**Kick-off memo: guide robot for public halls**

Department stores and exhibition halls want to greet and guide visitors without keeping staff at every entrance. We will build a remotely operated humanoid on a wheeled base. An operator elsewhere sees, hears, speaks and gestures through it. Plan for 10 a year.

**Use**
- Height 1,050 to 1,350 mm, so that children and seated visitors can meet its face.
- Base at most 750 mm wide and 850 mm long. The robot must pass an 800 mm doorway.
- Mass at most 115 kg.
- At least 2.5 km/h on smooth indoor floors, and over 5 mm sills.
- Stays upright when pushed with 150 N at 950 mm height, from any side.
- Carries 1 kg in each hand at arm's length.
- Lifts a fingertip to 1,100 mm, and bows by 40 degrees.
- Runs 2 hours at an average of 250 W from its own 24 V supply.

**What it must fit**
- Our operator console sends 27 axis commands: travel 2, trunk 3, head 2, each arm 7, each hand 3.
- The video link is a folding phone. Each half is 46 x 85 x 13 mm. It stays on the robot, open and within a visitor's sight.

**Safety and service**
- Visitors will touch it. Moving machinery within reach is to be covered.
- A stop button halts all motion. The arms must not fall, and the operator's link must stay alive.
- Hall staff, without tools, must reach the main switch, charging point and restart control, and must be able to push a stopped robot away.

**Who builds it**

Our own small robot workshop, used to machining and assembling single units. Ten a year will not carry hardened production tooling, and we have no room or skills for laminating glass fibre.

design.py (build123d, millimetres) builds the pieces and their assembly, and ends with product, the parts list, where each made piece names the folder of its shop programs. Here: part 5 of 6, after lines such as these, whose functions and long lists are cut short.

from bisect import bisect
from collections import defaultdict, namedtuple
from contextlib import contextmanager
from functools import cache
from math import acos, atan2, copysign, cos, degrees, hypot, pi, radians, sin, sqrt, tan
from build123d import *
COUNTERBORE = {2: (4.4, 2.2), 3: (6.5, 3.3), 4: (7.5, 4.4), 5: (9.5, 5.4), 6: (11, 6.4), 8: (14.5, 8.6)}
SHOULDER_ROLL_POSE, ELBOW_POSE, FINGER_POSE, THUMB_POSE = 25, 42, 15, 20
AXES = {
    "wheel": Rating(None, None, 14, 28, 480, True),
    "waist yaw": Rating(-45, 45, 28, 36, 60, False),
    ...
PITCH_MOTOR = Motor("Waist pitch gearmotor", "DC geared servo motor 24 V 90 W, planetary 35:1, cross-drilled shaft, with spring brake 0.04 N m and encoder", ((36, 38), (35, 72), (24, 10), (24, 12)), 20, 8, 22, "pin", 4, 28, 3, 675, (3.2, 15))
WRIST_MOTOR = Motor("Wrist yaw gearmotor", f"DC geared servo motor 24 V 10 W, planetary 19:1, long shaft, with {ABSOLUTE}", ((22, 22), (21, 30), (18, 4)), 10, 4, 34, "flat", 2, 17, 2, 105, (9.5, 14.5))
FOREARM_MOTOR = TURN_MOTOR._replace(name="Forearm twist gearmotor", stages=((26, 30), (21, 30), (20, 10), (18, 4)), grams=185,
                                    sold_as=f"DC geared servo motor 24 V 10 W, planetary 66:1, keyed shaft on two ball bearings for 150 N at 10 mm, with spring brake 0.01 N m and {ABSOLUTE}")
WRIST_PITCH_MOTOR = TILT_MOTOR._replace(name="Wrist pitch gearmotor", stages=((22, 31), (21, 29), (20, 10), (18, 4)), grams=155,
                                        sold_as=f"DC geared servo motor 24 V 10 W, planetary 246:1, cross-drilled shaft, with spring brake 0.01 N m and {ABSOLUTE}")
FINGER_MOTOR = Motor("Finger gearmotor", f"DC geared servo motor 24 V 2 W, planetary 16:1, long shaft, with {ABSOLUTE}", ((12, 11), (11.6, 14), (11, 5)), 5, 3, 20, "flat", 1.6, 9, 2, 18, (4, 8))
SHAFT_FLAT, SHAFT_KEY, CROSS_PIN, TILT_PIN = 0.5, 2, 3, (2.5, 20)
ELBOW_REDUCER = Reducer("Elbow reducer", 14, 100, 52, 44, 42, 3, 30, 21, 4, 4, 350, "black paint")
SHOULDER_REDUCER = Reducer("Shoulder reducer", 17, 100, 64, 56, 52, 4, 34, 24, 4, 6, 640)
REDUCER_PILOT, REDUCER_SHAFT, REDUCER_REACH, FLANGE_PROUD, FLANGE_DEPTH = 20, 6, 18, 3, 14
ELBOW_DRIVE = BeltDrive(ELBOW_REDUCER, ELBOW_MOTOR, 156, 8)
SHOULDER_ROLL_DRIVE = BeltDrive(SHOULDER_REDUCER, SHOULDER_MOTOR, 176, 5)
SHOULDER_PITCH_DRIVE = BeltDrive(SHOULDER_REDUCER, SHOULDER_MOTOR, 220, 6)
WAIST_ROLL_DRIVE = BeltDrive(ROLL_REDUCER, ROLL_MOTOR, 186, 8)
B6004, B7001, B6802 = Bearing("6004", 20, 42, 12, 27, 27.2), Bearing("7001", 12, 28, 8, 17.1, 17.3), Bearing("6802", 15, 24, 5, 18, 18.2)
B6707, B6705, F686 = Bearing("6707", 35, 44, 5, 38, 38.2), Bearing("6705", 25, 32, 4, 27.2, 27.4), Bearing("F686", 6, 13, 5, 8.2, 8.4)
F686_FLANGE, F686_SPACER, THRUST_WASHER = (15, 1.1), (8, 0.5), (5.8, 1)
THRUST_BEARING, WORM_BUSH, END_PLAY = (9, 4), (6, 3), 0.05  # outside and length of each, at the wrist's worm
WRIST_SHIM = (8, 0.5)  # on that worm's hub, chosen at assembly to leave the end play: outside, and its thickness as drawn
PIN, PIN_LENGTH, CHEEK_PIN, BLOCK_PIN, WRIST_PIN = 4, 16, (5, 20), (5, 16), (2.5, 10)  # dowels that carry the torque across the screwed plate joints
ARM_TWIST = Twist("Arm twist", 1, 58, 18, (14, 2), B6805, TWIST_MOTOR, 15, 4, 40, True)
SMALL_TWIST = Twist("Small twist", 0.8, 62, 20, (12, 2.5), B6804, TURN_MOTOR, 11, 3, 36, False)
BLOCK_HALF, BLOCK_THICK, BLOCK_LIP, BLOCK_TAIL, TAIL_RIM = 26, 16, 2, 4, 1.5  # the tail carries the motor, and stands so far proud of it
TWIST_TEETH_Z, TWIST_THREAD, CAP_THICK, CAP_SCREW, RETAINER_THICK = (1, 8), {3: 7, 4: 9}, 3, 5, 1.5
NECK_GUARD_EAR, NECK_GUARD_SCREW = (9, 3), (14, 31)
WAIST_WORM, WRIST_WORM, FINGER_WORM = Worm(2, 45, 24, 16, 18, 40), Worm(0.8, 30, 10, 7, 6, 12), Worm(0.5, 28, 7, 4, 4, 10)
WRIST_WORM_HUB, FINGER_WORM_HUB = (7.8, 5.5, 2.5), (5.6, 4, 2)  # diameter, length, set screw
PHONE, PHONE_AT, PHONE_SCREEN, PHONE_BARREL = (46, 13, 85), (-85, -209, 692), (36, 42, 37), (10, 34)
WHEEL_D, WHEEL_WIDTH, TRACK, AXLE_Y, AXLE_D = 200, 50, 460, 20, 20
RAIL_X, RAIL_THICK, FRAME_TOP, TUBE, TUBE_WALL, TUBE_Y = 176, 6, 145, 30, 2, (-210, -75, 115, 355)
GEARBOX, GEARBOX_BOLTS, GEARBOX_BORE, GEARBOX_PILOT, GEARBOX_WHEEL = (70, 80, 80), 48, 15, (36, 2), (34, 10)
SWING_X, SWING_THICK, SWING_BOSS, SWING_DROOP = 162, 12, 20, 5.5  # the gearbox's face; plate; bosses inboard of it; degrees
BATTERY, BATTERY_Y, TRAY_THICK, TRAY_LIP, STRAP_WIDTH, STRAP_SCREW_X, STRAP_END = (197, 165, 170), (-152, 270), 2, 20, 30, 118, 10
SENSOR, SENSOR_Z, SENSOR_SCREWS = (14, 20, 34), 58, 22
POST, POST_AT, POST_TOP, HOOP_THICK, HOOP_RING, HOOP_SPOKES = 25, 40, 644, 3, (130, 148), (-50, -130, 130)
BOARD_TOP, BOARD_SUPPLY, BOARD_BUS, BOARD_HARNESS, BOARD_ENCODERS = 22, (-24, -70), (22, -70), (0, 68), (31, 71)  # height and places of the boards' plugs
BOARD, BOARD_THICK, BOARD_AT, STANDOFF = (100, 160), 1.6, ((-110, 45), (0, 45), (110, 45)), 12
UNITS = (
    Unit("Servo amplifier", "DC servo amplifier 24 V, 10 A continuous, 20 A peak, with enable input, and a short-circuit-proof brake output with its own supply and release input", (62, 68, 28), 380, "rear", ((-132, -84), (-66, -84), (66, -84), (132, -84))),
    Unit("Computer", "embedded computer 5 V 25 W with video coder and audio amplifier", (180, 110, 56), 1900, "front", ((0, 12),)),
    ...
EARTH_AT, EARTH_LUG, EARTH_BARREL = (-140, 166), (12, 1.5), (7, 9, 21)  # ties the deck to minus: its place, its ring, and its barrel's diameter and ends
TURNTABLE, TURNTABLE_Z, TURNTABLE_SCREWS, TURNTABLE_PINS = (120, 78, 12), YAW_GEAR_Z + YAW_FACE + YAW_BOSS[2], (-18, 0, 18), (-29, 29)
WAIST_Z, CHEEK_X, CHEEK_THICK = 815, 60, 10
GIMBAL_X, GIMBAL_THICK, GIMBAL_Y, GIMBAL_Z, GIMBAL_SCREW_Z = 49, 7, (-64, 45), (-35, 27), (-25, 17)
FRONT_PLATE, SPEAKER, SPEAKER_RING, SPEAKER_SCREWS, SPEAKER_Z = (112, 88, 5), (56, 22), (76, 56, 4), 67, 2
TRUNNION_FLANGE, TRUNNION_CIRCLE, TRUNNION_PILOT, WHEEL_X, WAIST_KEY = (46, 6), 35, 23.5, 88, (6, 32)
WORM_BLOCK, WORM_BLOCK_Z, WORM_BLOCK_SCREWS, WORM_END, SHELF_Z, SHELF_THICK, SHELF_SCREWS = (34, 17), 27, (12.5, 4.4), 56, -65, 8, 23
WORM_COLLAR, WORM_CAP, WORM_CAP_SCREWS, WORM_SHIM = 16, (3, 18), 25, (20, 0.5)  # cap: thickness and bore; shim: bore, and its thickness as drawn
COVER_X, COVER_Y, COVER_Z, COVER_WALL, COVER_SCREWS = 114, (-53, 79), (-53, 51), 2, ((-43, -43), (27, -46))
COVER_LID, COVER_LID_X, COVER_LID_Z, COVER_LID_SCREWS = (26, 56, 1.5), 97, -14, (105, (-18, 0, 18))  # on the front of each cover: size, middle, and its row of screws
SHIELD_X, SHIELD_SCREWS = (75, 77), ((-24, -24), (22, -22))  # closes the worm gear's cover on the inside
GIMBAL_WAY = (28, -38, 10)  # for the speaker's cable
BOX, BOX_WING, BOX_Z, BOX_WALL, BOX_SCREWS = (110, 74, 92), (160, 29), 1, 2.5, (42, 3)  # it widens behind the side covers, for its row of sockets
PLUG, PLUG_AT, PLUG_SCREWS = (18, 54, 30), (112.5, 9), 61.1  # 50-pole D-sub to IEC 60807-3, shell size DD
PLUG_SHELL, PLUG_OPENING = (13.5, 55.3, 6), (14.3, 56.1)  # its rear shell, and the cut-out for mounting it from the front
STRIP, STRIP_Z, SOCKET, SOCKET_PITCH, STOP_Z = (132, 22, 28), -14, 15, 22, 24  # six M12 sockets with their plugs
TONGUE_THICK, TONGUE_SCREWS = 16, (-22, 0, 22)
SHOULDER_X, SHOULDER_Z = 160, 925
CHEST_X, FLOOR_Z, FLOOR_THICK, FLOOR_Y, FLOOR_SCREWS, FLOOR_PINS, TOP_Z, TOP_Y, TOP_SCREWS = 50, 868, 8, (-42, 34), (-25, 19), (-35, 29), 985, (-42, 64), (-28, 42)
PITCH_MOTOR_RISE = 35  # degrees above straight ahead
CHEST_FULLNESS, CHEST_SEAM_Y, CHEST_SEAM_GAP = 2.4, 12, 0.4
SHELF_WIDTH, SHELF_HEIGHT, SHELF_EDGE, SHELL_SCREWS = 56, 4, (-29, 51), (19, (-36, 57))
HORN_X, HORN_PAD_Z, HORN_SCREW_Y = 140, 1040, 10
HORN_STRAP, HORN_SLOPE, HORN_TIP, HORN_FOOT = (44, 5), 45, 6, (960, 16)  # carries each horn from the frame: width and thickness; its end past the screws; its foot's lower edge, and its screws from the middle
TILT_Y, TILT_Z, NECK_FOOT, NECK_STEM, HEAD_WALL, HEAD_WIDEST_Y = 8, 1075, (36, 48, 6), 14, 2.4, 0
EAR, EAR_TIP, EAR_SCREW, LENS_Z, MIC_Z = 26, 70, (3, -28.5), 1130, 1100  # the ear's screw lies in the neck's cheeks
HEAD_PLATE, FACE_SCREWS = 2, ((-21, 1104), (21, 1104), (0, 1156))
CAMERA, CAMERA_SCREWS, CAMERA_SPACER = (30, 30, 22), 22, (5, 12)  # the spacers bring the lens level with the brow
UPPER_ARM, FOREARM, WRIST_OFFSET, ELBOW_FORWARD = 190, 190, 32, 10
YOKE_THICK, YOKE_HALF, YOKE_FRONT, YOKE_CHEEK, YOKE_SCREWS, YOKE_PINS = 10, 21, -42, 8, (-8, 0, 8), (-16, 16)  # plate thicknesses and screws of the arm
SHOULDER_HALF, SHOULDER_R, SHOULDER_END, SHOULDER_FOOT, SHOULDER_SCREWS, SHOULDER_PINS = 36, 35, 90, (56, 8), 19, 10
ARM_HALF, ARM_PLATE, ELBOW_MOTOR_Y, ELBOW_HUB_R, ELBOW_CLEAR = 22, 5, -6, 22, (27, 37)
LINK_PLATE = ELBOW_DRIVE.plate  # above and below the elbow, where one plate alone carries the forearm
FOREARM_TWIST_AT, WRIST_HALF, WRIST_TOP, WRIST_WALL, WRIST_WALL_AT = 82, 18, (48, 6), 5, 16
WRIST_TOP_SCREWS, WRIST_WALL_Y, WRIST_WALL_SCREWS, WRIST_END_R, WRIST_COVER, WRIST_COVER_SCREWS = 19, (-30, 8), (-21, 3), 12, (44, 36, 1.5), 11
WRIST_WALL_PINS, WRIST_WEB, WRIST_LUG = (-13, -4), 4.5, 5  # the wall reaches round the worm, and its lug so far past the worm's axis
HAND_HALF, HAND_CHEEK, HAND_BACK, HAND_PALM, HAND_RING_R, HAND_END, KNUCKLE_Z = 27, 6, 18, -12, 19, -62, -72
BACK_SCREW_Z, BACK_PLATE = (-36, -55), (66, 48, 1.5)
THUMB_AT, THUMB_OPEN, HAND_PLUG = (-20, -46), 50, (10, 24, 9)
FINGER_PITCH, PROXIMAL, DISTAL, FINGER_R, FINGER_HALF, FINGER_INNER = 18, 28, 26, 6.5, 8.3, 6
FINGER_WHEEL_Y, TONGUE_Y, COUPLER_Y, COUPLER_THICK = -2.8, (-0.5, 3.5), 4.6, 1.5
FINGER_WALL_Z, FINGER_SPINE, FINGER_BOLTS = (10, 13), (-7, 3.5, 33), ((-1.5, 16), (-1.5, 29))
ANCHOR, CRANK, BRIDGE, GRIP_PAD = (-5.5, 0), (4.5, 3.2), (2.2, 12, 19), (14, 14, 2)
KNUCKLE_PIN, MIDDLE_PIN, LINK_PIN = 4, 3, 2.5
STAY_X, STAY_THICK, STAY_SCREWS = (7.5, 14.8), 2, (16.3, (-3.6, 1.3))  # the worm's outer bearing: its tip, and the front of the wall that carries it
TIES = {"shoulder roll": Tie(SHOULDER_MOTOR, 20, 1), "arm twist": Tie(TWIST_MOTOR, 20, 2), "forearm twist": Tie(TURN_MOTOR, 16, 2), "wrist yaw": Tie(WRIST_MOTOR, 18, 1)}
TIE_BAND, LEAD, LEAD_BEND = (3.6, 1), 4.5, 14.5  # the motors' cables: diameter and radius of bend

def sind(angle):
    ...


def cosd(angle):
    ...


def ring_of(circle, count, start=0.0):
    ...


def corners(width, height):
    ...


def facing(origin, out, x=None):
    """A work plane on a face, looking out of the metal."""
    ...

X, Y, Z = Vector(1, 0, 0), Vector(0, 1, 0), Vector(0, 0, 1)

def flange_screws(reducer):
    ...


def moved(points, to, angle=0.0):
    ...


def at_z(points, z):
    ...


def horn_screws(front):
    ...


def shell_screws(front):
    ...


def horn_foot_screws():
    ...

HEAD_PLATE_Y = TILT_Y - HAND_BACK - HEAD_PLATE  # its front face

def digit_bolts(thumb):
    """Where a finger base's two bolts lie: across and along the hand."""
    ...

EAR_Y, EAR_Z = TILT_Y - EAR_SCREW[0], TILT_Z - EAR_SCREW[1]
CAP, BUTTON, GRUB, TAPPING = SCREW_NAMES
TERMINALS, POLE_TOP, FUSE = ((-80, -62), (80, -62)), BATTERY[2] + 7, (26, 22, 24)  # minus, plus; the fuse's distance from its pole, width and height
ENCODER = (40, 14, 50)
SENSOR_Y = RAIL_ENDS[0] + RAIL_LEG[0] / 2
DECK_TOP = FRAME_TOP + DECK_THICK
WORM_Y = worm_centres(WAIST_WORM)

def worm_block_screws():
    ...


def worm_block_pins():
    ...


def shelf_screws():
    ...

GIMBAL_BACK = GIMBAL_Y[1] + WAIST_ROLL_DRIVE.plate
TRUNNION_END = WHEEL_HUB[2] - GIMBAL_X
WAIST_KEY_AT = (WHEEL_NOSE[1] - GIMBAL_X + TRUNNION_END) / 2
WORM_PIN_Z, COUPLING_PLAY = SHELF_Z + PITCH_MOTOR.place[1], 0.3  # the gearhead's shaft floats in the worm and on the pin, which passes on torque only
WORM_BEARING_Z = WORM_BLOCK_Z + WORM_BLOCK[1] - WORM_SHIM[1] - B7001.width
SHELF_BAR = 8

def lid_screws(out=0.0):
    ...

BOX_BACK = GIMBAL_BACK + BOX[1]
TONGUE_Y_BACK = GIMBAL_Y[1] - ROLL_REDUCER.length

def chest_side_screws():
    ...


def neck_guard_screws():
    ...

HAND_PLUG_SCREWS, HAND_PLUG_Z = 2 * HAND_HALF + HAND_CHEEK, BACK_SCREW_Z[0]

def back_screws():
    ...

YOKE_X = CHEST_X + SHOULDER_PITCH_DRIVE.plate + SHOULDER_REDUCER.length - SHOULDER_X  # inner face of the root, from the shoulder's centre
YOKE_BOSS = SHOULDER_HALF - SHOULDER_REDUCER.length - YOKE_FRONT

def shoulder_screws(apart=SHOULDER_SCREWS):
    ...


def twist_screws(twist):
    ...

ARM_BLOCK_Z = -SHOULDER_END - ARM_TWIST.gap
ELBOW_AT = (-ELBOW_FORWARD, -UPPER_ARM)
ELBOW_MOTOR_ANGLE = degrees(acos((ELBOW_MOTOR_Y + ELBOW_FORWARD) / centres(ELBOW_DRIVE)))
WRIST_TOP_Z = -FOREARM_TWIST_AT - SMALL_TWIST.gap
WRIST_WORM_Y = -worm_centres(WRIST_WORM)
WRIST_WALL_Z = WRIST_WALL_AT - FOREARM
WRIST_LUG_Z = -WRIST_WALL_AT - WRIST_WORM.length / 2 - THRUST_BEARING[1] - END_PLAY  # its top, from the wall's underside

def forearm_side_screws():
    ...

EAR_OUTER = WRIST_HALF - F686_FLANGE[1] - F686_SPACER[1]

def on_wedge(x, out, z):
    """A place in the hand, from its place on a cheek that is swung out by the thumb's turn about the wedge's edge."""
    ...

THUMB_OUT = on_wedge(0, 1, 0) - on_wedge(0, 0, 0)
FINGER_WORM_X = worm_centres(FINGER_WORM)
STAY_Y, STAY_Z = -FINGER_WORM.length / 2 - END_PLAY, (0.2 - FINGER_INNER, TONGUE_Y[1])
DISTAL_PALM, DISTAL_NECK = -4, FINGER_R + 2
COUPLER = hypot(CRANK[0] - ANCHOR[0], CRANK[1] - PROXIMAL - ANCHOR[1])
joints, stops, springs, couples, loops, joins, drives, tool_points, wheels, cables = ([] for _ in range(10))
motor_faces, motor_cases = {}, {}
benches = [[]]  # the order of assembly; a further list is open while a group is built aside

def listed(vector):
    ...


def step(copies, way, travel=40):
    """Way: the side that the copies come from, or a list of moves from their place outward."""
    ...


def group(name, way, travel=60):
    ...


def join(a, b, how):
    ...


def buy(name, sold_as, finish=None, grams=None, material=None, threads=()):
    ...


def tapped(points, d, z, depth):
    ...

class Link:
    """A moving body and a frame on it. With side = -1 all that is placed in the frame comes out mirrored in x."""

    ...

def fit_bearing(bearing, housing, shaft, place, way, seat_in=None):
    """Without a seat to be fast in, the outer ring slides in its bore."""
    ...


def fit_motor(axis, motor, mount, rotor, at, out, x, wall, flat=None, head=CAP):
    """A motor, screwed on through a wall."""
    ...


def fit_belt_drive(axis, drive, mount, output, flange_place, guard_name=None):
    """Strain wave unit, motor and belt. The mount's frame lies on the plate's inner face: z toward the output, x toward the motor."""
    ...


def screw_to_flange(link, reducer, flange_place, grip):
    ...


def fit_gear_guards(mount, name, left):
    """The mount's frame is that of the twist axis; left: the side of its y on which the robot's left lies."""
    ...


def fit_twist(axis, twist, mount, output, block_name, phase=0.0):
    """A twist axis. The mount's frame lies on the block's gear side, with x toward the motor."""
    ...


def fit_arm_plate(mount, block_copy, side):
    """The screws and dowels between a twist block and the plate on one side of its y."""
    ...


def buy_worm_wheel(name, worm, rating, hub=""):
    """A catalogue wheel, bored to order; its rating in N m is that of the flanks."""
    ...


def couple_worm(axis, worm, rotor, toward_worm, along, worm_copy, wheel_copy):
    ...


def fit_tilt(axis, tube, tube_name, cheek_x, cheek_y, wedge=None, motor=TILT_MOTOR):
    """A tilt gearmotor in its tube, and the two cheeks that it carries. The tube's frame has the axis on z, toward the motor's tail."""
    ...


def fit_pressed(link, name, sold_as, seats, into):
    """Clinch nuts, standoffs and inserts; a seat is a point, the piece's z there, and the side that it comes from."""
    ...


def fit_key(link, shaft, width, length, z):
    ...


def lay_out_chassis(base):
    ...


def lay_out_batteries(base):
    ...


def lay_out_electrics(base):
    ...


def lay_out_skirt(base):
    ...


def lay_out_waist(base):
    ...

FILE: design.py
def lay_out_pitch_drive(yaw, gimbal, trunnions):
    outer, at = CHEEK_X + CHEEK_THICK, Vector(WHEEL_X, WORM_Y, 0)
    for side in (1, -1):
        stub = gimbal.on(gimbal.mirrored(side).place((GIMBAL_X, 0, 0), X, Y))
        join(fit_key(stub, WAIST_WORM.bore, *WAIST_KEY, WAIST_KEY_AT), trunnions[side], "press")
    yaw.put("Worm shield", yaw.frame, X)
    yaw.screws(BUTTON, 3, [(SHIELD_X[1], y, z) for y, z in SHIELD_SCREWS], X, length=12)
    wheel = gimbal.put(buy_worm_wheel("Waist worm wheel", WAIST_WORM, 70, " on a keyed steel hub"), gimbal.place((WHEEL_X, 0, 0), X, Y), X)
    gimbal.put("Small twist cap", gimbal.place((GIMBAL_X + TRUNNION_END, 0, 0), X), X)
    gimbal.screws(BUTTON, CAP_SCREW, [(GIMBAL_X + TRUNNION_END + CAP_THICK, 0, 0)], X, CAP_THICK, 11)
    rotor, blocks = yaw.spindle("waist pitch worm", at, Z), []

    def close(way):
        end = yaw.on(yaw.place(at + Z * way * (WORM_BLOCK_Z + WORM_BLOCK[1]), Z * way, X))
        end.put(buy("Worm shim", f"shim ring DIN 988 {WORM_SHIM[0]} x {B7001.d}, chosen from a set of 0.1 to 1 mm in steps of 0.05", "steel", material="spring steel"), end.place((0, 0, -WORM_SHIM[1])), travel=24)
        end.put("Worm cap", end.frame, travel=24)
        end.screws(BUTTON, 3, at_z(corners(WORM_CAP_SCREWS, WORM_CAP_SCREWS), WORM_CAP[0]), Z, WORM_CAP[0], 6)

    with group("worm shaft", [Y * 12, Z * 200]):
        worm = rotor.put("Waist worm", yaw.place(at, Z, -Y))
        for way in (1, -1):
            blocks.append(yaw.put("Worm block", yaw.place(at + Z * way * WORM_BLOCK_Z, Z * way, X), Z * way))
            join(fit_bearing(B7001, yaw, rotor, yaw.place(at + Z * way * WORM_BEARING_Z, Z * way, X), Z * way), worm, "press")
        close(-1)
        with group("worm motor", -Z):
            yaw.put("Motor shelf", yaw.place(at + Z * SHELF_Z))
            fit_motor(gimbal, PITCH_MOTOR, yaw, rotor, at + Z * SHELF_Z, Z, X, SHELF_THICK, Y)
        join(rotor.dowel(CROSS_PIN, B7001.bore, at + Z * WORM_PIN_Z, Y), worm, "press")
    for (y, z), bearing_block in zip(worm_block_pins(), blocks):
        yaw.pins([(CHEEK_X, y, z)], -X, bearing_block, *BLOCK_PIN)
    head = WHEEL_X + WORM_BLOCK[0] / 2
    yaw.screws(CAP, 5, [(head, y, z) for y, z in worm_block_screws()], X, head - outer, CHEEK_THICK + 0.5)
    yaw.screws(CAP, 4, [(outer + SHELF_BAR, y, z) for y, z in shelf_screws()], X, SHELF_BAR, CHEEK_THICK)
    close(1)
    couple_worm(gimbal, WAIST_WORM, rotor, Y, Z, worm, wheel)
    sold_as, sensor = "hollow-shaft potentiometer 10 kohm, bore 18", yaw.place((-outer, 0, 0), -X, Y)
    step([yaw.add(buy("Pitch sensor", sold_as, "black plastic", 35), sensor), gimbal.add(buy("Pitch sensor rotor", sold_as, "brass", 15), sensor)], -X)
    yaw.on(sensor).screws(CAP, 3, at_z(ring_of(ENCODER[2], 2), 2), Z, 2, CHEEK_THICK)
    for side, name in ((1, "Left side cover"), (-1, "Right side cover")):
        half = yaw.mirrored(side)
        yaw.put(name, yaw.frame, X * side)
        half.screws(CAP, 4, [(COVER_X - 6, y, z) for y, z in COVER_SCREWS], X, COVER_X - 6 - outer, CHEEK_THICK)
        half.put("Side cover lid", half.place((COVER_LID_X, COVER_Y[0], COVER_LID_Z), -Y, X), -Y)
        half.screws(TAPPING, 2.9, lid_screws(COVER_LID[2]), -Y, length=6.5)
    with group("waist box", Y):
        gimbal.put("Waist box", gimbal.frame)
        for side in (1, -1):
            plug = gimbal.on(gimbal.place((side * BOX_WING[0] / 2, *PLUG_AT), X * side, Y))
            plug.put(buy("Arm plug", "50-pole D-sub panel socket, shell size DD, with plug and hood, 5 A a pole", "black plastic", 90), plug.frame)
            ears = [(0, k * PLUG_SCREWS / 2) for k in (1, -1)]
            plug.screws(BUTTON, 3, at_z(ears, 2), Z, length=8)
            step([plug.add(buy("Nut M3", "ISO4032 M3"), plug.place(at, -Z)) for at in at_z(ears, -BOX_WALL)], plug.way(-Z), 8)  # the rear shell keeps them from turning
        strip_ = gimbal.on(gimbal.place((0, BOX_BACK, STRIP_Z), Y, Z))
        strip_.put(buy("Connector strip", "strip of six keyed M12 sockets with plugs, 17 poles of 1.5 A each", "dark grey plastic", 170), strip_.frame)
        strip_.screws(TAPPING, 2.9, [(0, k * (STRIP[0] / 2 + 5), 2) for k in (1, -1)], Z, length=9.5)
        thread = lambda male, low, high: [{"male": male, "d": 16, "pitch": 1, "from": [0, 0, low], "to": [0, 0, high]}]
        gimbal.put(buy("Stop button", "mushroom stop switch 16 mm, two break contacts, 24 V 3 A", "#b02018 plastic", 25, threads=thread(True, 0, -12)), gimbal.place((0, BOX_BACK, STOP_Z), Y), Y)
        gimbal.put(buy("Stop button nut", "ring nut M16 x 1", "black plastic", 2, threads=thread(False, 0, 4)), gimbal.place((0, BOX_BACK - BOX_WALL, STOP_Z), -Y), -Y)
    gimbal.screws(CAP, 4, [(side * BOX_SCREWS[0], GIMBAL_BACK + 8, BOX_SCREWS[1]) for side in (1, -1)], Y, 8, WAIST_ROLL_DRIVE.plate + 0.5)


def lay_out_chest(chest):
    floor = chest.put("Chest floor", Pos(0, 0, FLOOR_Z))
    chest.screws(CAP, 6, [(x, TONGUE_Y_BACK - TONGUE_THICK / 2, FLOOR_Z + FLOOR_THICK) for x in TONGUE_SCREWS], Z, FLOOR_THICK, 14)
    yokes, outer = {}, CHEST_X + SHOULDER_PITCH_DRIVE.plate
    for side, hand in ((1, "left"), (-1, "right")):
        half, centre = chest.mirrored(side), (SHOULDER_X, 0, SHOULDER_Z)
        yoke = yokes[hand] = half.hinge(f"{hand} shoulder pitch", centre, -X, AXES["shoulder pitch"], origin=centre)
        flange = yoke.place((YOKE_X, 0, 0), X, Y)
        with group(f"{hand} chest side", X * side):
            half.put("Chest side", half.plate(((CHEST_X + outer) / 2, 0, SHOULDER_Z), Y, Z))
            fit_belt_drive(yoke, SHOULDER_PITCH_DRIVE, half.on(half.place((outer, 0, SHOULDER_Z), X, (0, -cosd(PITCH_MOTOR_RISE), sind(PITCH_MOTOR_RISE)))), yoke, flange)
            yoke.root = yoke.put("Yoke root", flange, X)
            screw_to_flange(yoke, SHOULDER_REDUCER, flange, YOKE_THICK - COUNTERBORE[SHOULDER_REDUCER.flange_screw][1])
        half.screws(CAP, 4, [(outer, y, SHOULDER_Z + z) for y, z in chest_side_screws()[:2]], X, outer - CHEST_X, 11)
        half.pins([(outer, y, FLOOR_Z + FLOOR_THICK / 2) for y in FLOOR_PINS], X, floor)
    pan = chest.hinge("neck pan", (0, TILT_Y, TOP_Z), Z, AXES["neck pan"])
    with group("chest top", Z):
        top = chest.on(chest.place((0, TILT_Y, TOP_Z), Z, Y))
        fit_twist(pan, SMALL_TWIST, top, pan, "Chest top", phase=45)
        top.put("Neck gear guard", top.frame)
        top.screws(BUTTON, 3, at_z(neck_guard_screws(), NECK_GUARD_EAR[1]), Z, NECK_GUARD_EAR[1], 6)
    for side in (1, -1):
        half = chest.mirrored(side)
        half.screws(CAP, 4, [(outer, y, SHOULDER_Z + z) for y, z in chest_side_screws()[2:]], X, outer - CHEST_X, 11)
        half.put("Horn strap", half.place((HORN_X, CHEST_SEAM_Y, HORN_PAD_Z), Z, -X), X)
        half.screws(CAP, 4, [(outer + HORN_STRAP[1], y, TOP_Z - BLOCK_THICK / 2) for y in horn_foot_screws()], X, outer + HORN_STRAP[1] - CHEST_X, 10.5)
    return yokes, pan


def lay_out_shells(chest):
    for front, name in ((True, "chest shell"), (False, "back shell")):
        with group(name, -Y if front else Y):
            join(chest.put(f"Left {name}"), chest.put(f"Right {name}", way=-X), "glue")
        chest.screws(BUTTON, 4, at_z(shell_screws(front), TOP_Z + SHELF_HEIGHT), Z, SHELF_HEIGHT, 9)
        chest.screws(CAP, 3, horn_screws(front), Z, length=10)


def lay_out_head(pan):
    head = pan.hinge("neck tilt", (0, TILT_Y, TILT_Z), X, AXES["neck tilt"])
    with group("neck", Z):
        fit_tilt(head, pan.on(pan.place((0, TILT_Y, TILT_Z), X, Z)), "Neck post", Y, -X)
    pan.screws(CAP, SMALL_TWIST.screw, [(0, TILT_Y + side * SMALL_TWIST.circle / 2, TOP_Z + SMALL_TWIST.gap + NECK_FOOT[2]) for side in (1, -1)], Z, NECK_FOOT[2], TWIST_THREAD[SMALL_TWIST.screw])
    plate = head.on(head.place((0, HEAD_PLATE_Y + HEAD_PLATE, TILT_Z), -Y))
    with group("head plate", -Y):
        carrier = plate.put("Head plate", plate.frame)
        screws = [(side * CAMERA_SCREWS / 2, 0) for side in (1, -1)]
        back, spacer = HEAD_PLATE + CAMERA_SPACER[1], buy("Camera spacer", f"spacer sleeve {CAMERA_SPACER[0]} x 2.7 x {CAMERA_SPACER[1]}", "brass", material="brass C360")
        step([plate.add(spacer, plate.place((x, LENS_Z - TILT_Z, HEAD_PLATE))) for x, _ in screws], plate.way(Z))
        plate.put(buy("Camera", "colour board camera 12 V with 90 degree cone pinhole lens", "black plastic", 45, threads=tapped(screws, 2.5, 0, 7)), plate.place((0, LENS_Z - TILT_Z, back)))
        plate.screws(CAP, 2.5, at_z(moved(screws, (0, LENS_Z - TILT_Z)), 0), -Z, back, 7)
        join(plate.put(buy("Microphone", "electret microphone capsule", "black plastic", 3), plate.place((0, MIC_Z - TILT_Z + 4, HEAD_PLATE))), carrier, "glue")
    plate.screws(BUTTON, 2.5, [(x, -z, HEAD_PLATE) for x, z in back_screws()], Z, HEAD_PLATE, 5.5)
    with group("face", -Y):
        fit_pressed(head, "Insert M3x6", "INSERT M3x6", [((x, HEAD_PLATE_Y, z), Y, Y) for x, z in FACE_SCREWS], head.put("Face shell"))
    head.screws(BUTTON, 3, [(x, HEAD_PLATE_Y + HEAD_PLATE, z) for x, z in FACE_SCREWS], Y, length=8)
    head.put("Hood", way=Y + Z)
    for side in (1, -1):
        head.mirrored(side).screws(CAP, 3, [(HAND_HALF + HAND_CHEEK + 5, EAR_Y, EAR_Z)], X, 5, HAND_CHEEK)
    return head


# ---------------------------------------------------------------- arms and hands
def curl(bend):
    """For a knuckle bent by an angle: the tip's own bend, and the crank pin's place."""
    middle = Vector(moved([(0, -PROXIMAL)], (0, 0), -bend)[0])
    to_anchor, crank = Vector(ANCHOR) - middle, Vector(CRANK).length
    spread = degrees(acos((to_anchor.length ** 2 + crank ** 2 - COUPLER ** 2) / (2 * to_anchor.length * crank)))
    heading = degrees(atan2(to_anchor.Y, to_anchor.X)) - spread
    return degrees(atan2(CRANK[1], CRANK[0])) - heading - bend, middle + Vector(cosd(heading), sind(heading)) * crank


def fit_digit(name, base, pose, leader=None, axis="finger"):
    """One finger on its base, in the frame of its side view. With a leader it shares that finger's knuckle shaft and has no drive."""
    bend, pin = curl(pose)
    first = leader.on(base.frame * Rot(0, 0, -pose)) if leader else base.hinge(name, (0, 0, 0), -Z, AXES[axis], pose)
    tip = first.hinge(f"{name} tip", (0, -PROXIMAL, 0), -Z, pose=bend, origin=(0, -PROXIMAL, 0))
    rod_ = base.hinge(f"{name} coupler", ANCHOR, -Z)
    loops.append({"between": [rod_.body, tip.body], "at": listed(base.point(pin)), "axis": listed(base.way(Z))})
    stand, pin_z, wheel = base.put("Finger base", base.frame), FINGER_INNER - 3.3, None
    join(base.dowel(LINK_PIN, 6, (*ANCHOR, pin_z), Z), stand, "press")
    join(base.put("Grip pad", base.place((FINGER_SPINE[0], FINGER_WALL_Z[1] + GRIP_PAD[1] / 2, 0), -X, Z), -X), stand, "glue")  # the palm
    if not leader:
        at = Vector(FINGER_WORM_X, 0, FINGER_WHEEL_Y)
        rotor = base.spindle(f"{name} worm", at, base.way(Y))
        shaft = fit_motor(first, FINGER_MOTOR, base, rotor, at + Y * FINGER_WALL_Z[1], -Y, X, FINGER_WALL_Z[1] - FINGER_WALL_Z[0])
        washer = buy("Thrust washer", f"bronze thrust washer {FINGER_MOTOR.shaft} x {THRUST_WASHER[0]} x {THRUST_WASHER[1]}", "bronze", material=BRONZE)
        rotor.put(washer, base.place(at + Y * FINGER_WALL_Z[0], -Y), -Y)  # takes the thrust of the grip off the gearhead
        worm = rotor.put("Finger worm", base.place(at, Y, -X), -Y)
        join(worm, shaft, "glue")
        rotor.set_screw(FINGER_WORM_HUB[2], at + Y * (FINGER_WORM.length + FINGER_WORM_HUB[1]) / 2, X, FINGER_MOTOR.shaft, 2)
        base.put("Finger worm stay", base.place((0, STAY_Y, 0), -Y, X), -Y)
        base.screws(CAP, 1.6, [(STAY_SCREWS[0], STAY_Y - STAY_THICK, z) for z in STAY_SCREWS[1]], -Y, STAY_THICK, 3.6)
        wheel = first.on(base.frame).put(buy_worm_wheel("Finger worm wheel", FINGER_WORM, 0.4, " with two hubs, faced to order"), base.place((0, 0, FINGER_WHEEL_Y)), -X)
        couple_worm(first, FINGER_WORM, rotor, base.way(X), base.way(Y), worm, wheel)
    rod_.put("Finger coupler", base.place((*ANCHOR, COUPLER_Y), Z, pin - Vector(ANCHOR)))
    with group(f"{name} fingertip", base.way(-Z)):
        end = tip.put("Distal link", tip.frame)
        join(tip.dowel(LINK_PIN, 6, (*CRANK, pin_z), Z), end, "press")
        join(tip.put("Grip pad", tip.place((DISTAL_PALM, 1.5 + GRIP_PAD[1] / 2 - DISTAL, 0), -X, Z), -X), end, "glue")
    link = first.put("Proximal link", first.frame, -X)
    join(first.put("Link pad", first.place((-FINGER_R, -sum(BRIDGE[1:]) / 2, 0), -X, Z), -X), link, "glue")
    join(first.dowel(MIDDLE_PIN, 16, (0, -PROXIMAL, 0), Z), link, "press")
    return first, [link] + [wheel] * bool(wheel)

def lay_out_hand(hand, name):
    def digit_frame(y):
        return hand.on(hand.plate((0, y, KNUCKLE_Z), X, Z))

    def pin_up(first, parts, length, y):
        shaft = first.dowel(KNUCKLE_PIN, length, (0, 0, y), Z)
        for part in parts:
            join(shaft, part, "press")

    with group(f"{name} outer fingers", hand.way(-Z)):
        first, parts = fit_digit(f"{name} outer fingers", digit_frame(0), FINGER_POSE)
        with group(f"{name} little finger", hand.way(Y)):
            parts += fit_digit(f"{name} little finger", digit_frame(FINGER_PITCH), FINGER_POSE, first)[1]
        pin_up(first, parts, 35, -hand.side * FINGER_PITCH / 2)
    with group(f"{name} index finger", hand.way(-Z)):
        pin_up(*fit_digit(f"{name} index finger", digit_frame(-FINGER_PITCH), FINGER_POSE), 16, 0)
    outside = HAND_HALF + HAND_CHEEK
    hand.screws(CAP, 3, [(x, outside, z) for x, z in digit_bolts(False)], Y, outside + HAND_HALF, HAND_CHEEK)
    across = on_wedge(1, 0, 0) - on_wedge(0, 0, 0)
    thumb = hand.plate(on_wedge(THUMB_AT[0], FINGER_PITCH / 2, THUMB_AT[1]), Z * sind(THUMB_OPEN) - across * cosd(THUMB_OPEN), Z * cosd(THUMB_OPEN) + across * sind(THUMB_OPEN))
    with group(f"{name} thumb", hand.way(THUMB_OUT)):
        pin_up(*fit_digit(f"{name} thumb", hand.on(thumb), THUMB_POSE, axis="thumb"), 16, 0)
    hand.screws(BUTTON, 3, [on_wedge(x, FINGER_PITCH, z) for x, z in digit_bolts(True)], THUMB_OUT, length=22)
    back = hand.put("Hand back", hand.plate((HAND_BACK + BACK_PLATE[2] / 2, 0, 0), Y, Z), X)
    hand.screws(BUTTON, 2.5, [(HAND_BACK + BACK_PLATE[2], y, z) for y, z in back_screws() if z != HAND_PLUG_Z], X, BACK_PLATE[2], 5.5)
    plug = hand.on(hand.place((HAND_BACK + BACK_PLATE[2], 0, HAND_PLUG_Z), X, Z))
    plug.put(buy("Hand plug", "keyed 18-pole miniature connector with hood, 1 A a pole", "black plastic", 6), plug.frame)
    plug.screws(BUTTON, 2.5, [(0, k * HAND_PLUG_SCREWS / 2, 2) for k in (1, -1)], Z, 2 + BACK_PLATE[2], 5.5)
    tool_points.append({"on": back, "at": listed(hand.point((-20, 0, KNUCKLE_Z))), "payload_kg": 1})


def lay_out_forearm(fore, name):
    """From the twist gear's plate down: the wrist and the hand."""
    wrist = fore.hinge(f"{name} wrist yaw", (0, 0, -FOREARM), X, AXES["wrist yaw"], origin=(0, 0, -FOREARM - WRIST_OFFSET))
    hand = wrist.hinge(f"{name} wrist pitch", (0, 0, 0), Y, AXES["wrist pitch"])
    top, wall = forearm_side_screws()
    fore.put("Forearm top", fore.place((0, 0, WRIST_TOP_Z), -Z, Y), -Z)
    fore.screws(CAP, SMALL_TWIST.screw, at_z(twist_screws(SMALL_TWIST), WRIST_TOP_Z - WRIST_TOP[1]), -Z, WRIST_TOP[1], TWIST_THREAD[SMALL_TWIST.screw])
    rings = []
    for way in (-1, 1):
        with group(f"{name} forearm {'outer' if way > 0 else 'inner'} side", fore.way(X * way)):
            plate = fore.put("Forearm side", fore.plate((way * (WRIST_HALF + ARM_PLATE / 2), 0, 0), Y, Z))
            rings.append(fit_bearing(F686, fore, wrist, fore.place((way * WRIST_HALF, 0, -FOREARM), X * way), fore.way(X * -way), plate))
        fore.screws(BUTTON, 3, [(way * (WRIST_HALF + ARM_PLATE), y, z) for y, z in top], X * way, ARM_PLATE, 6)
        if way < 0:
            with group(f"{name} hand", fore.way(X)):
                tube = wrist.on(wrist.place((0, 0, 0), Y, Z))
                gimbal = fit_tilt(hand, tube, "Wrist gimbal", Y * wrist.side, X, f"{name.title()} thumb wedge", WRIST_PITCH_MOTOR)
                wheel = wrist.put(buy_worm_wheel("Wrist worm wheel", WRIST_WORM, 2, " with two hubs, faced to order"), wrist.place((0, 0, WRIST_OFFSET), X, -Y))
                shaft = wrist.dowel(WRIST_WORM.bore, 45, (0, 0, WRIST_OFFSET), X)
                spacer = buy("Bearing spacer", f"bearing spacer ring {F686.bore} x {F686_SPACER[0]} x {F686_SPACER[1]}", "steel", material=SHAFT)
                for end in (1, -1):
                    wrist.put(spacer, wrist.place((end * EAR_OUTER, 0, WRIST_OFFSET), X * end), X * end, 10)
                lay_out_hand(hand, name)
    for part in (gimbal, wheel, *rings):
        join(shaft, part, "press")
    at = Vector(0, WRIST_WORM_Y, -FOREARM)
    rotor = fore.spindle(f"{name} wrist worm", at, fore.way(Z))
    with group(f"{name} wrist drive", fore.way(-Y)):
        bracket = fore.put("Wrist wall", fore.place((0, 0, WRIST_WALL_Z), Z, X) * Rot(0, 0, 0 if fore.side > 0 else 180))
        bush = buy("Worm bush", f"sintered bronze bush {WRIST_MOTOR.shaft} x {WORM_BUSH[0]} x {WORM_BUSH[1]}", "bronze", material="sintered bronze")
        for z, way in ((0, Z), (WRIST_LUG_Z - WORM_BUSH[1], -Z)):
            join(fore.put(bush, fore.place((0, WRIST_WORM_Y, WRIST_WALL_Z + z)), way, 8), bracket, "press")
        thrust = buy("Thrust bearing", f"ball thrust bearing F4-9M, {WRIST_MOTOR.shaft} x {THRUST_BEARING[0]} x {THRUST_BEARING[1]}", "steel", material="bearing steel 100Cr6")
        hub_end = WRIST_WORM.length / 2 + WRIST_WORM_HUB[1]
        for z in (-WRIST_WORM.length / 2 - THRUST_BEARING[1], hub_end + WRIST_SHIM[1]):
            rotor.put(thrust, fore.place(at + Z * z), Y)
        worm = rotor.put("Wrist worm", fore.place(at, Z, Y), Y)
        shim = buy("Wrist worm shim", f"shim ring DIN 988 {WRIST_MOTOR.shaft} x {WRIST_SHIM[0]}, chosen from a set of 0.2 to 0.8 mm in steps of 0.05", "steel", material="spring steel")
        rotor.put(shim, fore.place(at + Z * hub_end), Y)
        fit_motor(wrist, WRIST_MOTOR, fore, rotor, (0, WRIST_WORM_Y, WRIST_WALL_Z + WRIST_WALL), -Z, -Y, WRIST_WALL)
        rotor.set_screw(WRIST_WORM_HUB[2], at + Z * (WRIST_WORM.length + WRIST_WORM_HUB[1]) / 2, -Y, WRIST_MOTOR.shaft, 3)
    couple_worm(wrist, WRIST_WORM, rotor, fore.way(-Y), fore.way(Z), worm, wheel)
    for way in (-1, 1):
        fore.pins([(way * (WRIST_HALF + ARM_PLATE), y, WRIST_WALL_Z + WRIST_WALL / 2) for y in WRIST_WALL_PINS], X * way, bracket, *WRIST_PIN)
        fore.screws(BUTTON, 2.5, [(way * (WRIST_HALF + ARM_PLATE), y, z) for y, z in wall], X * way, ARM_PLATE, 5.5)
    z = WRIST_WALL_Z + WRIST_WALL / 2
    fore.put("Wrist cover", fore.plate((0, WRIST_WALL_Y[0] - WRIST_COVER[2] / 2, z - 4), X, Z), -Y)
    fore.screws(CAP, 2, [(side * WRIST_COVER_SCREWS, WRIST_WALL_Y[0] - WRIST_COVER[2], z) for side in (1, -1)], -Y, WRIST_COVER[2], 4)
    return hand


def lay_out_arm(yoke, name):
    shoulder = yoke.hinge(f"{name} shoulder roll", (0, 0, 0), -Y, AXES["shoulder roll"], SHOULDER_ROLL_POSE)
    upper = shoulder.hinge(f"{name} arm twist", (0, 0, ARM_BLOCK_Z), Z, AXES["arm twist"])
    elbow = upper.hinge(f"{name} elbow", (0, *ELBOW_AT), -X, AXES["elbow"], ELBOW_POSE, (0, 0, -UPPER_ARM))
    fore = elbow.hinge(f"{name} forearm twist", (0, 0, -FOREARM_TWIST_AT), Z, AXES["forearm twist"])
    middle = ARM_HALF + LINK_PLATE / 2
    elbow_flange = elbow.place((ARM_HALF, -ELBOW_FORWARD, 0), X, Y)
    roll_flange = yoke.place((0, YOKE_FRONT + YOKE_BOSS, 0), -Y, X)
    arm_block, forearm_block = upper.on(upper.place((0, 0, ARM_BLOCK_Z), Z, Y)), elbow.on(elbow.place((0, 0, -FOREARM_TWIST_AT), -Z, Y))
    with group(f"{name} arm", -Y):
        housing = fit_twist(upper, ARM_TWIST, arm_block, shoulder, "Arm twist block")
        foot = shoulder.put("Shoulder foot", shoulder.place((0, 0, -SHOULDER_END), Z, Y))
        shoulder.screws(CAP, ARM_TWIST.screw, at_z(twist_screws(ARM_TWIST), SHOULDER_FOOT[1] - SHOULDER_END), Z, SHOULDER_FOOT[1], TWIST_THREAD[ARM_TWIST.screw])
        with group(f"{name} roll drive", Y):
            shoulder.put("Shoulder back", shoulder.plate((0, SHOULDER_HALF + ARM_PLATE / 2, 0), X, Z))
            reducer = fit_belt_drive(shoulder, SHOULDER_ROLL_DRIVE, shoulder.on(shoulder.place((0, SHOULDER_HALF, 0), -Y, -Z)), yoke, roll_flange, "Shoulder guard")
            join(shoulder.put("Shoulder sleeve", shoulder.place(z=Y), -Y, 2 * SHOULDER_HALF), reducer, "glue")
        with group(f"{name} shoulder front", -Y):
            front = shoulder.put("Shoulder front", shoulder.plate((0, -SHOULDER_HALF - ARM_PLATE / 2, 0), X, Z), -Y)
            ring = fit_bearing(B6707, shoulder, yoke, shoulder.place((0, -SHOULDER_HALF, 0), -Y), -Y, front)
        for way in (1, -1):
            shoulder.screws(BUTTON, 4, [(x, way * (SHOULDER_HALF + ARM_PLATE), z) for x, z in shoulder_screws()], Y * way, ARM_PLATE, 9.5)
        shoulder.pins([(x, SHOULDER_HALF + ARM_PLATE, z) for x, z in shoulder_screws(SHOULDER_PINS)], Y, foot)
        join(ring, yoke.put("Yoke cheek", yoke.place((0, YOKE_FRONT - YOKE_CHEEK, 0), Y, X), -Y), "glue")
        screw_to_flange(yoke, SHOULDER_REDUCER, roll_flange, YOKE_BOSS + YOKE_CHEEK - COUNTERBORE[SHOULDER_REDUCER.flange_screw][1])
        with group(f"{name} elbow drive", upper.way(-X)):
            upper.put("Upper arm inner", upper.plate((-middle, 0, 0), Y, Z))
            mount = upper.place((-ARM_HALF, *ELBOW_AT), X, (0, cosd(ELBOW_MOTOR_ANGLE), sind(ELBOW_MOTOR_ANGLE)))
            fit_belt_drive(elbow, ELBOW_DRIVE, upper.on(mount), elbow, elbow_flange, "Elbow guard")
        upper.put("Upper arm outer", upper.plate((middle, 0, 0), Y, Z), X)
        for side in (1, -1):
            fit_arm_plate(arm_block, housing, side)
        fit_gear_guards(arm_block, "Arm gear", -1)
        with group(f"{name} forearm", elbow.way(X)):
            housing = fit_twist(fore, SMALL_TWIST._replace(motor=FOREARM_MOTOR), forearm_block, fore, "Small twist block")
            plates = {}
            for way, plate in ((1, "Elbow outer"), (-1, "Elbow inner")):
                plates[way] = elbow.put(plate, elbow.plate((way * middle, 0, 0), Y, Z), X * way)
                fit_arm_plate(forearm_block, housing, way * elbow.side)
            fit_gear_guards(forearm_block, "Forearm gear", 1)
            hand = lay_out_forearm(fore, name)
        elbow.on(elbow_flange).screws(BUTTON, ELBOW_REDUCER.flange_screw, at_z(flange_screws(ELBOW_REDUCER), LINK_PLATE), Z, LINK_PLATE, FLANGE_DEPTH - 2)
        join(elbow.put("Elbow cap", elbow_flange * Pos(0, 0, LINK_PLATE), X), plates[1], "glue")
    yoke.screws(CAP, 4, [(YOKE_X + YOKE_THICK / 2, YOKE_FRONT - YOKE_CHEEK, z) for z in YOKE_SCREWS], -Y, YOKE_CHEEK, 10)
    yoke.pins([(YOKE_X + YOKE_THICK / 2, YOKE_FRONT - YOKE_CHEEK, z) for z in YOKE_PINS], -Y, yoke.root)
    return shoulder, upper, elbow, fore, hand


def lay_out():
    base = Link("base")
    lay_out_chassis(base)
    racks = lay_out_electrics(base)
    lay_out_batteries(base)
    yaw, gimbal, chest = lay_out_waist(base)
    lay_out_skirt(base)
    yokes, pan = lay_out_chest(chest)
    lay_out_shells(chest)
    head = lay_out_head(pan)
    arms = {name: lay_out_arm(yoke, name) for name, yoke in yokes.items()}
    lay_out_cables(base, racks, yaw, gimbal, chest, pan, head, arms)


# ---------------------------------------------------------------- cables
# Rails:
#   24 V battery: two 12 V 38 Ah batteries in series, each with a 60 A fuse on its plus pole; 10 mm2 leads run to the two-pole main switch with its 40 A breaker.
#     Only the charge socket, with its own fuse, hangs on the battery's side.
#   minus: 10 mm2 from the main switch straight to the distribution block's bar. No other contact breaks it, and drives, logic, brakes, the fuse block and the chassis' tie all return there.
#   24 V control, behind the switch: the fuse block feeds each converter (10 A), the brake rail (5 A), the stop relay, the boards' logic and the brake release (2 A each).
#   24 V motor, 40 A: behind the contactor, which breaks the plus lead; the distribution block fuses each driver with 15 A.
#   24 V brake rail, 4 A: behind two of the stop relay's contacts in series, and nowhere joined to the motor rail. It feeds all sixteen brakes and every driver's enable input.
#     It and the logic's feed run from the distribution block in each driver's supply cable. On the boards each brake has a resettable fuse of 0.5 A; the amplifiers limit theirs.
#   12 V 5 A (camera, range sensors, audio amplifier) and 5 V 10 A (computer, phone); these and the boards' logic stay alive after a stop.
# Stop circuit: four cores run to the button, whose two contacts are the stop relay's two channels. The relay then opens the contactor's coil and the brake rail,
#   so that every bridge sleeps and every brake closes, whatever a rolling wheel feeds back. It pulls in again only when the reset button is pressed and the contactor's mirror contact shows it open.
#   The inhibit contacts of the charge socket and of the brake release lie in the relay's supply: with the charger in, or the release held, no drive can run. The computer reads the relay's signal contact.
# Drivers and inputs, with each motor's rated and peak current; a motor's cable also carries its encoder's and its brake's cores:
#   outer amplifiers, 10 A, 20 A peak: the wheel motors (6.3, 12.6 A) with their brakes, one 6 mm cable each. The switch behind the hatch opens these brakes for as long as it is held, to push the robot.
#   inner amplifiers: waist pitch (3.5, 4.4 A) with its brake and the pitch sensor, and waist roll (3.5, 6.8 A) with its brake; 6 mm cables through the yaw bore.
#   servo boards: eight bridges of 6 A and 0.2 ohm, each of which reports its current and is limited to its own motor's peak or less; four fused brake outputs; a cell keeps the encoders' turns.
#   middle board: shoulder pitch and roll (1.8, 3.4 A, on three poles a lead) with their brakes by the strip on the waist box,
#     neck pan and tilt (0.4, 0.9 A) through the chest, and waist yaw (2.5, 3.2 A) by a cable of its own.
#   outer boards, one an arm: arm twist (1.3, 2.2 A), elbow (0.9, 1.9 A), forearm twist and wrist pitch (0.4, 0.9 A) with their brakes, and wrist yaw (0.4, 0.9 A), by 43 poles of the arm plug and one loop each;
#     three finger motors (0.1, 0.3 A) by a branch of 13 cores from the arm plug's back to the strip's outer socket, and the thick cable to the hand plug.
#   computer: serial bus to boards and amplifiers; both range sensors; the phone; camera, microphone and speaker by the signal cable to the waist box.
# The brakes are spring-applied, and close when the brake rail drops or a bridge reports a fault. Worms hold the wrists' yaw and the grip.
def cable(d, *points, finish="black rubber"):
    """Each point is a link and a place on it, with the cable's direction there unless the neighbours give it."""
    at = [link.point(place) for link, place, *_ in points]
    ways = [link.way(way[0]) if way else ((at[k + 1] - at[k]).normalized() + (at[k] - at[k - 1]).normalized()).normalized() for k, (link, _, *way) in enumerate(points)]
    cables.append({"d": d, "finish": finish, "through": [[point[0].body, [round(v, 2) for v in place], [round(v, 3) for v in way]] for point, place, way in zip(points, at, ways)]})


def motor_tail(joint):
    """The end of a cable that enters a motor's encoder from behind."""
    face, motor = motor_faces[joint]
    return face, (0, 0, -sum(length for _, length in motor.stages)), Z


def motor_side(joint, link, way, stage=-1):
    """The end of a cable that enters a motor's can or encoder sideways, running in a direction of a link."""
    face, motor = motor_faces[joint]
    d, length = motor.stages[stage]
    middle = face.point((0, 0, length / 2 - sum(length for _, length in motor.stages[:stage] + (motor.stages[stage],))))
    return Link(face.body), middle - link.way(way) * d / 2, link.way(way)


def through_tie(joint, link, way, aside=0.0, sense=1):
    """A cable comes in along a direction of a link, turns toward the motor's tail (or with sense = -1 away from it), and passes the motor's tie."""
    (face, motor), tie, out = motor_faces[joint], TIES[joint.split(" ", 1)[1]], -link.way(way)
    room, axis = Link(face.body), face.way(Z) * sense
    at = face.point((0, 0, -tie.at)) + out * (motor.stages[0][0] + LEAD) / 2 + link.way(X) * aside
    return (room, at + (axis + out) * LEAD_BEND, -out), (room, at, -axis)


def tied_lead(joint, link, way, aside=0.0):
    """Fits a motor's tie, and leads the motor's own cable through it and in a bow to its encoder."""
    (face, motor), name, (room, end, inward) = motor_faces[joint], joint.split(" ", 1)[1], motor_side(joint, link, way)
    tie = room.add(buy(f"{name.capitalize()} tie", f"cable tie {TIE_BAND[0]} mm", "black plastic", material="PA6"), facing(face.point((0, 0, -TIES[name].at)), face.way(Z), -inward).location)
    benches[-1].append({"put": [tie], "in_place": "tied"})
    join(tie, motor_cases[joint], "tie")
    return (*through_tie(joint, link, way, aside), (room, end + (face.way(Z) - inward) * LEAD_BEND, face.way(-Z)), (room, end, inward))


def board_plug(rear, board, plug, shift=0.0):
    return rear, (BOARD_AT[board][0] + plug[0] + shift, BOARD_AT[board][1] + plug[1], BOARD_TOP)


def under_hoop(base, unit, across=0, back=0):
    (x, y), = unit.places
    return base, (across - x, y + back, POST_TOP - unit.size[2])


def lay_out_supply(base, front, rear):
    top, pole = DECK_TOP + TRAY_THICK + POLE_TOP, TERMINALS[1][0]
    fore, aft, red = BATTERY_Y[0] + TERMINALS[0][1], BATTERY_Y[1] - TERMINALS[0][1], "#b02018 rubber"
    switch, contactor, fuses, fused = POST_TOP - UNITS[5].size[2], DECK_TOP + UNITS[4].size[2], DECK_TOP + UNITS[8].size[2], top + FUSE[2]
    cable(7, (base, (FUSE[0] - pole, aft, fused), Z), (base, (-52, 296, 430)), (base, (-36, 200, 540)), (base, (-32, 180, switch), Z), finish=red)
    cable(7, (base, (pole, aft, top), Z), (base, (130, 295, 368)), (base, (200, 130, 352)), (base, (200, -70, 356)), (base, (120, -170, 392)), (base, (pole - FUSE[0], fore, fused), -Z), finish=red)
    cable(7, (base, (-pole, fore, top), Z), (base, (-130, -190, 368)), (base, (-200, -70, 352)), (base, (-200, 80, 385)), (base, (-110, 150, 500)), (base, (-32, 156, switch), Z))
    bar = lambda x, z, way=Y: (rear, (x, UNITS[6].places[0][1] - UNITS[6].size[1] / 2, z), way)  # on the distribution block's underside
    cable(7, (base, (-12, 180, switch), -Z), (base, (10, 157, contactor), -Z), finish=red)
    cable(7, (base, (10, 133, contactor), Z), bar(-10, 17), finish=red)
    cable(7, (base, (-12, 156, switch), -Z), (base, (-10, 134, 324), -Z), (base, (-10, 102, 294), -Y), bar(10, 17))  # minus
    lug = (EARTH_AT[0], EARTH_AT[1] - EARTH_BARREL[2], DECK_TOP + EARTH_BARREL[0] / 2 + 0.2)
    cable(7, bar(19.5, 22, -Y), (base, (-48, 88, 272)), (base, (-118, 92, 196)), (base, lug, Y))  # ties the chassis to minus
    cable(6, (base, (-28, 157, 184), -X), (base, (-72, 152, 164), -X), finish=red)  # live side of the contactor to the control fuses
    cable(6, (base, (-90, 126, fuses), Z), (base, (-52, 86, 246)), bar(19.5, 11))  # and their minus
    cable(3, (base, (-80, 128, fuses), Z), (base, (-30, 92, 250)), bar(0, 23))  # the boards' logic, by the distribution block
    cable(3, (base, (-98, 150, fuses), Z), (base, (-72, 166, 400)), (*under_hoop(base, UNITS[9], -5), Z))  # to the brake release
    for side in (1, -1):  # and on to the release inputs of the wheels' amplifiers
        cable(3, (*under_hoop(base, UNITS[9], 4 * side, -8), -Z), (base, (side * 100 - 20, 160 - 20 * side, 470)), (rear.mirrored(-side), (132, -76, 28), -Z))
    (y, x), (_, long, high) = UNITS[10].places[0], UNITS[10].size
    relay = lambda along, across=0: (base, (along - x, y + across, DECK_TOP + high))
    cable(5, (base, (-80, 146, fuses), Z), (base, (-10, 146, 280), X), (*relay(-30, 6), -Z))  # feeds the stop relay and its contacts
    cable(4, (base, (-x - long / 2, y, 176), -X), (base, (28, y, 176), -X))  # to the contactor's coil and its mirror contact
    cable(5, (*relay(-22, -6), Z), bar(-19, 17))  # the brake rail
    for along, unit in ((-8, UNITS[9]), (2, UNITS[7]), (12, UNITS[11])):  # to the two inhibit contacts and the reset button
        cable(3, (*relay(along, 6), Z), (base, (along - x - 14, 160, 380)), (*under_hoop(base, unit, 5, 6), Z))
    cable(3, (*relay(28, -6), Z), (base, (170, 84, 290), -Y), (base, (170, -40, 300), -Y), (base, (130, -90, 360)), (front, (90, -24, 40), -X))  # its signal contact to the computer
    cable(6, (base, (-2, 168, 625), X), (base, (6, 168, 625), X))  # switch to charge socket
    cable(5, (rear, (-14, -92, 27), Z), (rear, (-24, -58, 62)), (*board_plug(rear, 1, BOARD_SUPPLY), -Z))
    for side, board in ((1, 2), (-1, 0)):
        floor, ahead, behind = base.mirrored(side), front.mirrored(side), rear.mirrored(side)
        cable(4, (base, (-90 + 8 * side, 120, 166), -Y), (floor, (72, 84, 184)), (floor, (72, -20, 240)), (floor, (76, -62.5, 312), Z), (ahead, (96, -80, 12)), (ahead, (124, -5, 20), Y))  # control fuses to converter
        cable(4, (ahead, (105, 40, 18), -X), (ahead, (90, 40, 18), -X))  # converter to computer
        cable(5, (behind, (24, -104, 16), X), (behind, (35, -104, 16), X))
        cable(5, (behind, (18, -116, 27), Z), (behind, (75, -112, 62), X), (behind, (132, -108, 31), -Z))
        cable(5, (behind, (18, -104, 27), Z), (behind, (62, -66, 76)), (*board_plug(rear, board, BOARD_SUPPLY), -Z))
        swing = Link(f"{'right' if side > 0 else 'left'} swing arm", side=-side)
        cable(6, (behind, (144, -118, 17), -Y), (behind, (140, -165, 42)), (swing, (SWING_X - GEARBOX[0] / 2, AXLE_Y + 29, 267), -Y))  # wheel motor, with slack for its arm
        cable(4, (floor, (RAIL_X - SENSOR[0] / 2, SENSOR_Y + SENSOR[1] / 2, SENSOR_Z), Y), (floor, (196, -172, 84)), (floor, (200, -130, 200)), (floor, (150, -112, 400)), (ahead, (90, -8, 48), -X))


def lay_out_signals(base, front, rear):
    cable(4, (front, (68, -43, 22), -Y), (front, (68, -62, 0), -Z), (base, (36, -4, 402), -X), (base, (8, 8, 408)), (rear, (0, -44, -14), Z), (rear, (0, -44, 24), Z), (rear, (11, -35, 40)), (*board_plug(rear, 1, BOARD_BUS), -Z))
    for side, board in ((-1, 0), (1, 2)):  # the bus runs on from the middle board to the outer boards, and from these to the amplifiers
        cable(3, (*board_plug(rear, 1, BOARD_BUS, 5 * side), Z), (rear, (BOARD_AT[board][0] / 2 + BOARD_BUS[0], -14, 46)), (*board_plug(rear, board, BOARD_BUS, -5 * side), -Z))
        for reach, shift in ((66, 0), (132, 5)):
            _, (x, _, _) = plug = board_plug(rear, board, BOARD_BUS, shift * side)
            cable(3, (*plug, Z), (rear, ((x + side * reach) / 2, -44, 46)), (rear, (side * reach, -62, 31), -Z))
    for board in range(len(BOARD_AT)):  # the encoders' cores leave each harness at its plug
        _, (x, y, _) = plug = board_plug(rear, board, BOARD_ENCODERS)
        cable(3, (*plug, Z), (rear, (x - 12, y - 4, 38), -X), (*board_plug(rear, board, BOARD_HARNESS, 7), -Z))
    cable(3, (front, (-24, 67, 48), Y), (base, (-34, -112, 650)), (base, (-30, -104, 735)), (base, (-36, -116, 757)), (base, (-40, -150, 744)), (base, (-46, -196, 742)), (base.on(Pos(PHONE_AT)), (PHONE[0] / 2, 0, 54), -X))
    cable(4, (*board_plug(rear, 1, BOARD_HARNESS, 14), Z), (base, (-26, 92, 596)), (base, (-56, 60, 602)), (base, (-72, 10, 604)), (base, (-70, -56, 600)), (base, (-56, -80, 566)), motor_side("waist yaw", base, X))


def lay_out_trunk(base, front, rear, yaw, gimbal, chest, pan, head):
    table, box, bust = yaw.on(Location()), gimbal.on(Location()), chest.on(Location())
    top, back = TURNTABLE_Z + TURNTABLE[2], Vector(0, -cosd(30), sind(30))
    bore = lambda x, y: ((base, (x, y, POST_TOP), Z), (table, (x, y, top - 13), Z))
    strip_ = lambda x: (box, (x, BOX_BACK, WAIST_Z + STRIP_Z))

    def loop(x, y, to):
        """Out of the bore, and down behind the turntable in a loop that pays out as the trunk bows."""
        return *bore(x, y), (table, ((2 * x + to) / 3, y + 30, top + 17), (to - x, 90, 0)), (table, (to, 116, top - 29), Y), (table, (to, 145, top), Z), (table, (to, 130.5, top + 25), back)

    into_strip = lambda x: ((box, (x, 105, top + 40), back), (box, (x, 91, 764), Z), (*strip_(x), Y))
    for board, side in ((0, 1), (2, -1)):  # one harness an arm
        half, cups = box.mirrored(side), BOX_WING[0] / 2 - PLUG_SHELL[2]
        cable(9, (*board_plug(rear, board, BOARD_HARNESS), Z), (base, (side * 90, 104, 596)), (base, (side * 30, 72, 606)), (base, (side * 14, 28, 612)), *loop(side * 11, 4, side * 26),
              (half, (26, 108, 770), Z), (half, (26, PLUG_AT[0], 806), Z), (half, (58, PLUG_AT[0], WAIST_Z + 23), X), (half, (cups, PLUG_AT[0], WAIST_Z + 23), X))
        cable(4, (half, (cups, PLUG_AT[0] - 4, WAIST_Z - 7), -X), (half, (2.5 * SOCKET_PITCH, BOX_BACK, WAIST_Z + STRIP_Z), Y))  # the fingers' cores go on to the hand's socket
    cable(9, (*board_plug(rear, 1, BOARD_HARNESS), Z), (base, (0, 99, 592), Z), (base, (0, 74, 616), -Y), (base, (0, 38, 615), -Y), *loop(0, 9, 0), *into_strip(0))
    tail = Vector(0, cosd(30), -sind(30))
    ends = ((6, -7, -54, 9, -8, ((table, (34, -6, top + 17), X), (table, (76, 0, 738), X), (table, (102, 14, 712), -Z), (table, (92, 26, 660), -Z), motor_side("waist pitch", table, Y))),
            (6, 7, -54, -9, -8, ((table, (-22, -20, top + 14)), (box, (-52, -44, 734)), motor_side("waist roll", box, X))),
            (3, -10, -47, -16, -3, ((table, (-26, -3, top + 17)), (table, (-64, -2, 738), -X), (table, (-82, 26, 746)), (table, (-82, 56, 765), Z), (table, Vector(-77, 0, WAIST_Z) + tail * ENCODER[0] / 2, -tail))))
    for (d, x, y, *in_bore, end), start in zip(ends, ((-48, -78), (48, -78), (-48, -62))):  # from the inner amplifiers: pitch motor, roll motor, pitch sensor
        cable(d, (rear, (*start, 31), Z), (rear, ((start[0] + x) / 2, (start[1] + y) / 2, 54)), (rear, (x, y, 28), -Z), (rear, (x, y, -12), -Z), (base, (*in_bore, 470), Z), *bore(*in_bore), *end)
    cable(6, (front, (40, 67, 16), Y), (base, (28, -66, 596)), (base, (6, -26, 612)), *loop(1, -4, 11), *into_strip(11))
    cable(4, (base, (70, UNITS[10].places[0][0] - UNITS[10].size[0] / 2, 215), -Y), (base, (22, 80, 220)), (base, (-4, 40, 245)), (base, (-7, 13, 310), Z), *loop(-7, 13, -10), (box, (-8, 86, 752)), (box, (-2, 76, 800), Z), (box, (0, 76, 820), Z),
          (box, (0, BOX_BACK - 30, WAIST_Z + STOP_Z), Y))  # the stop relay's two channels to the stop button and back
    x, z, _ = GIMBAL_WAY
    cable(3, (*strip_(18), -Y), (box, (20, 84, 786)), (box, (x, GIMBAL_BACK + 4, WAIST_Z + z), -Y), (box, (x, GIMBAL_Y[1] - 6, WAIST_Z + z), -Y), (box, (36, -26, 786)), (box, (15, GIMBAL_Y[0] + 12, WAIST_Z + SPEAKER_Z), -X))

    def rise(side, x):
        half, upper = box.mirrored(side), bust.mirrored(side)
        return (*strip_(x), -Y), (half, (16, 92, 812)), (half, (16, 68, 838)), (half, (14, 59, 860), Z), (upper, (24, 44, 900)), (upper, (35, 4, 960), Z), (upper, (35, 4, TOP_Z + 12), Z)

    cable(4, *rise(1, 16), (pan, (46, 14, 1034)), motor_side("neck tilt", pan, Z))
    cable(4, *rise(-1, -18), (pan, (-44, 6, 1040)), (head, (-42, -1, 1085)), (head, (-41, -15, 1116)), (head, (-CAMERA[0] / 2, HEAD_PLATE_Y - CAMERA_SPACER[1] - 6, LENS_Z), X))
    cable(4, (*strip_(-13), -Y), (box, (-12, 88, 800)), (box, (-11, 77, 834)), (box, (0, 59, 860), Z), (bust, (0, 48, 892)), motor_tail("neck pan"))
    for x in (-2, 2):
        cable(1.2, (head, (x, HEAD_PLATE_Y - CAMERA_SPACER[1] - 6, LENS_Z - CAMERA[1] / 2), -Z), (head, (x, HEAD_PLATE_Y - 8, MIC_Z + 4), Y))
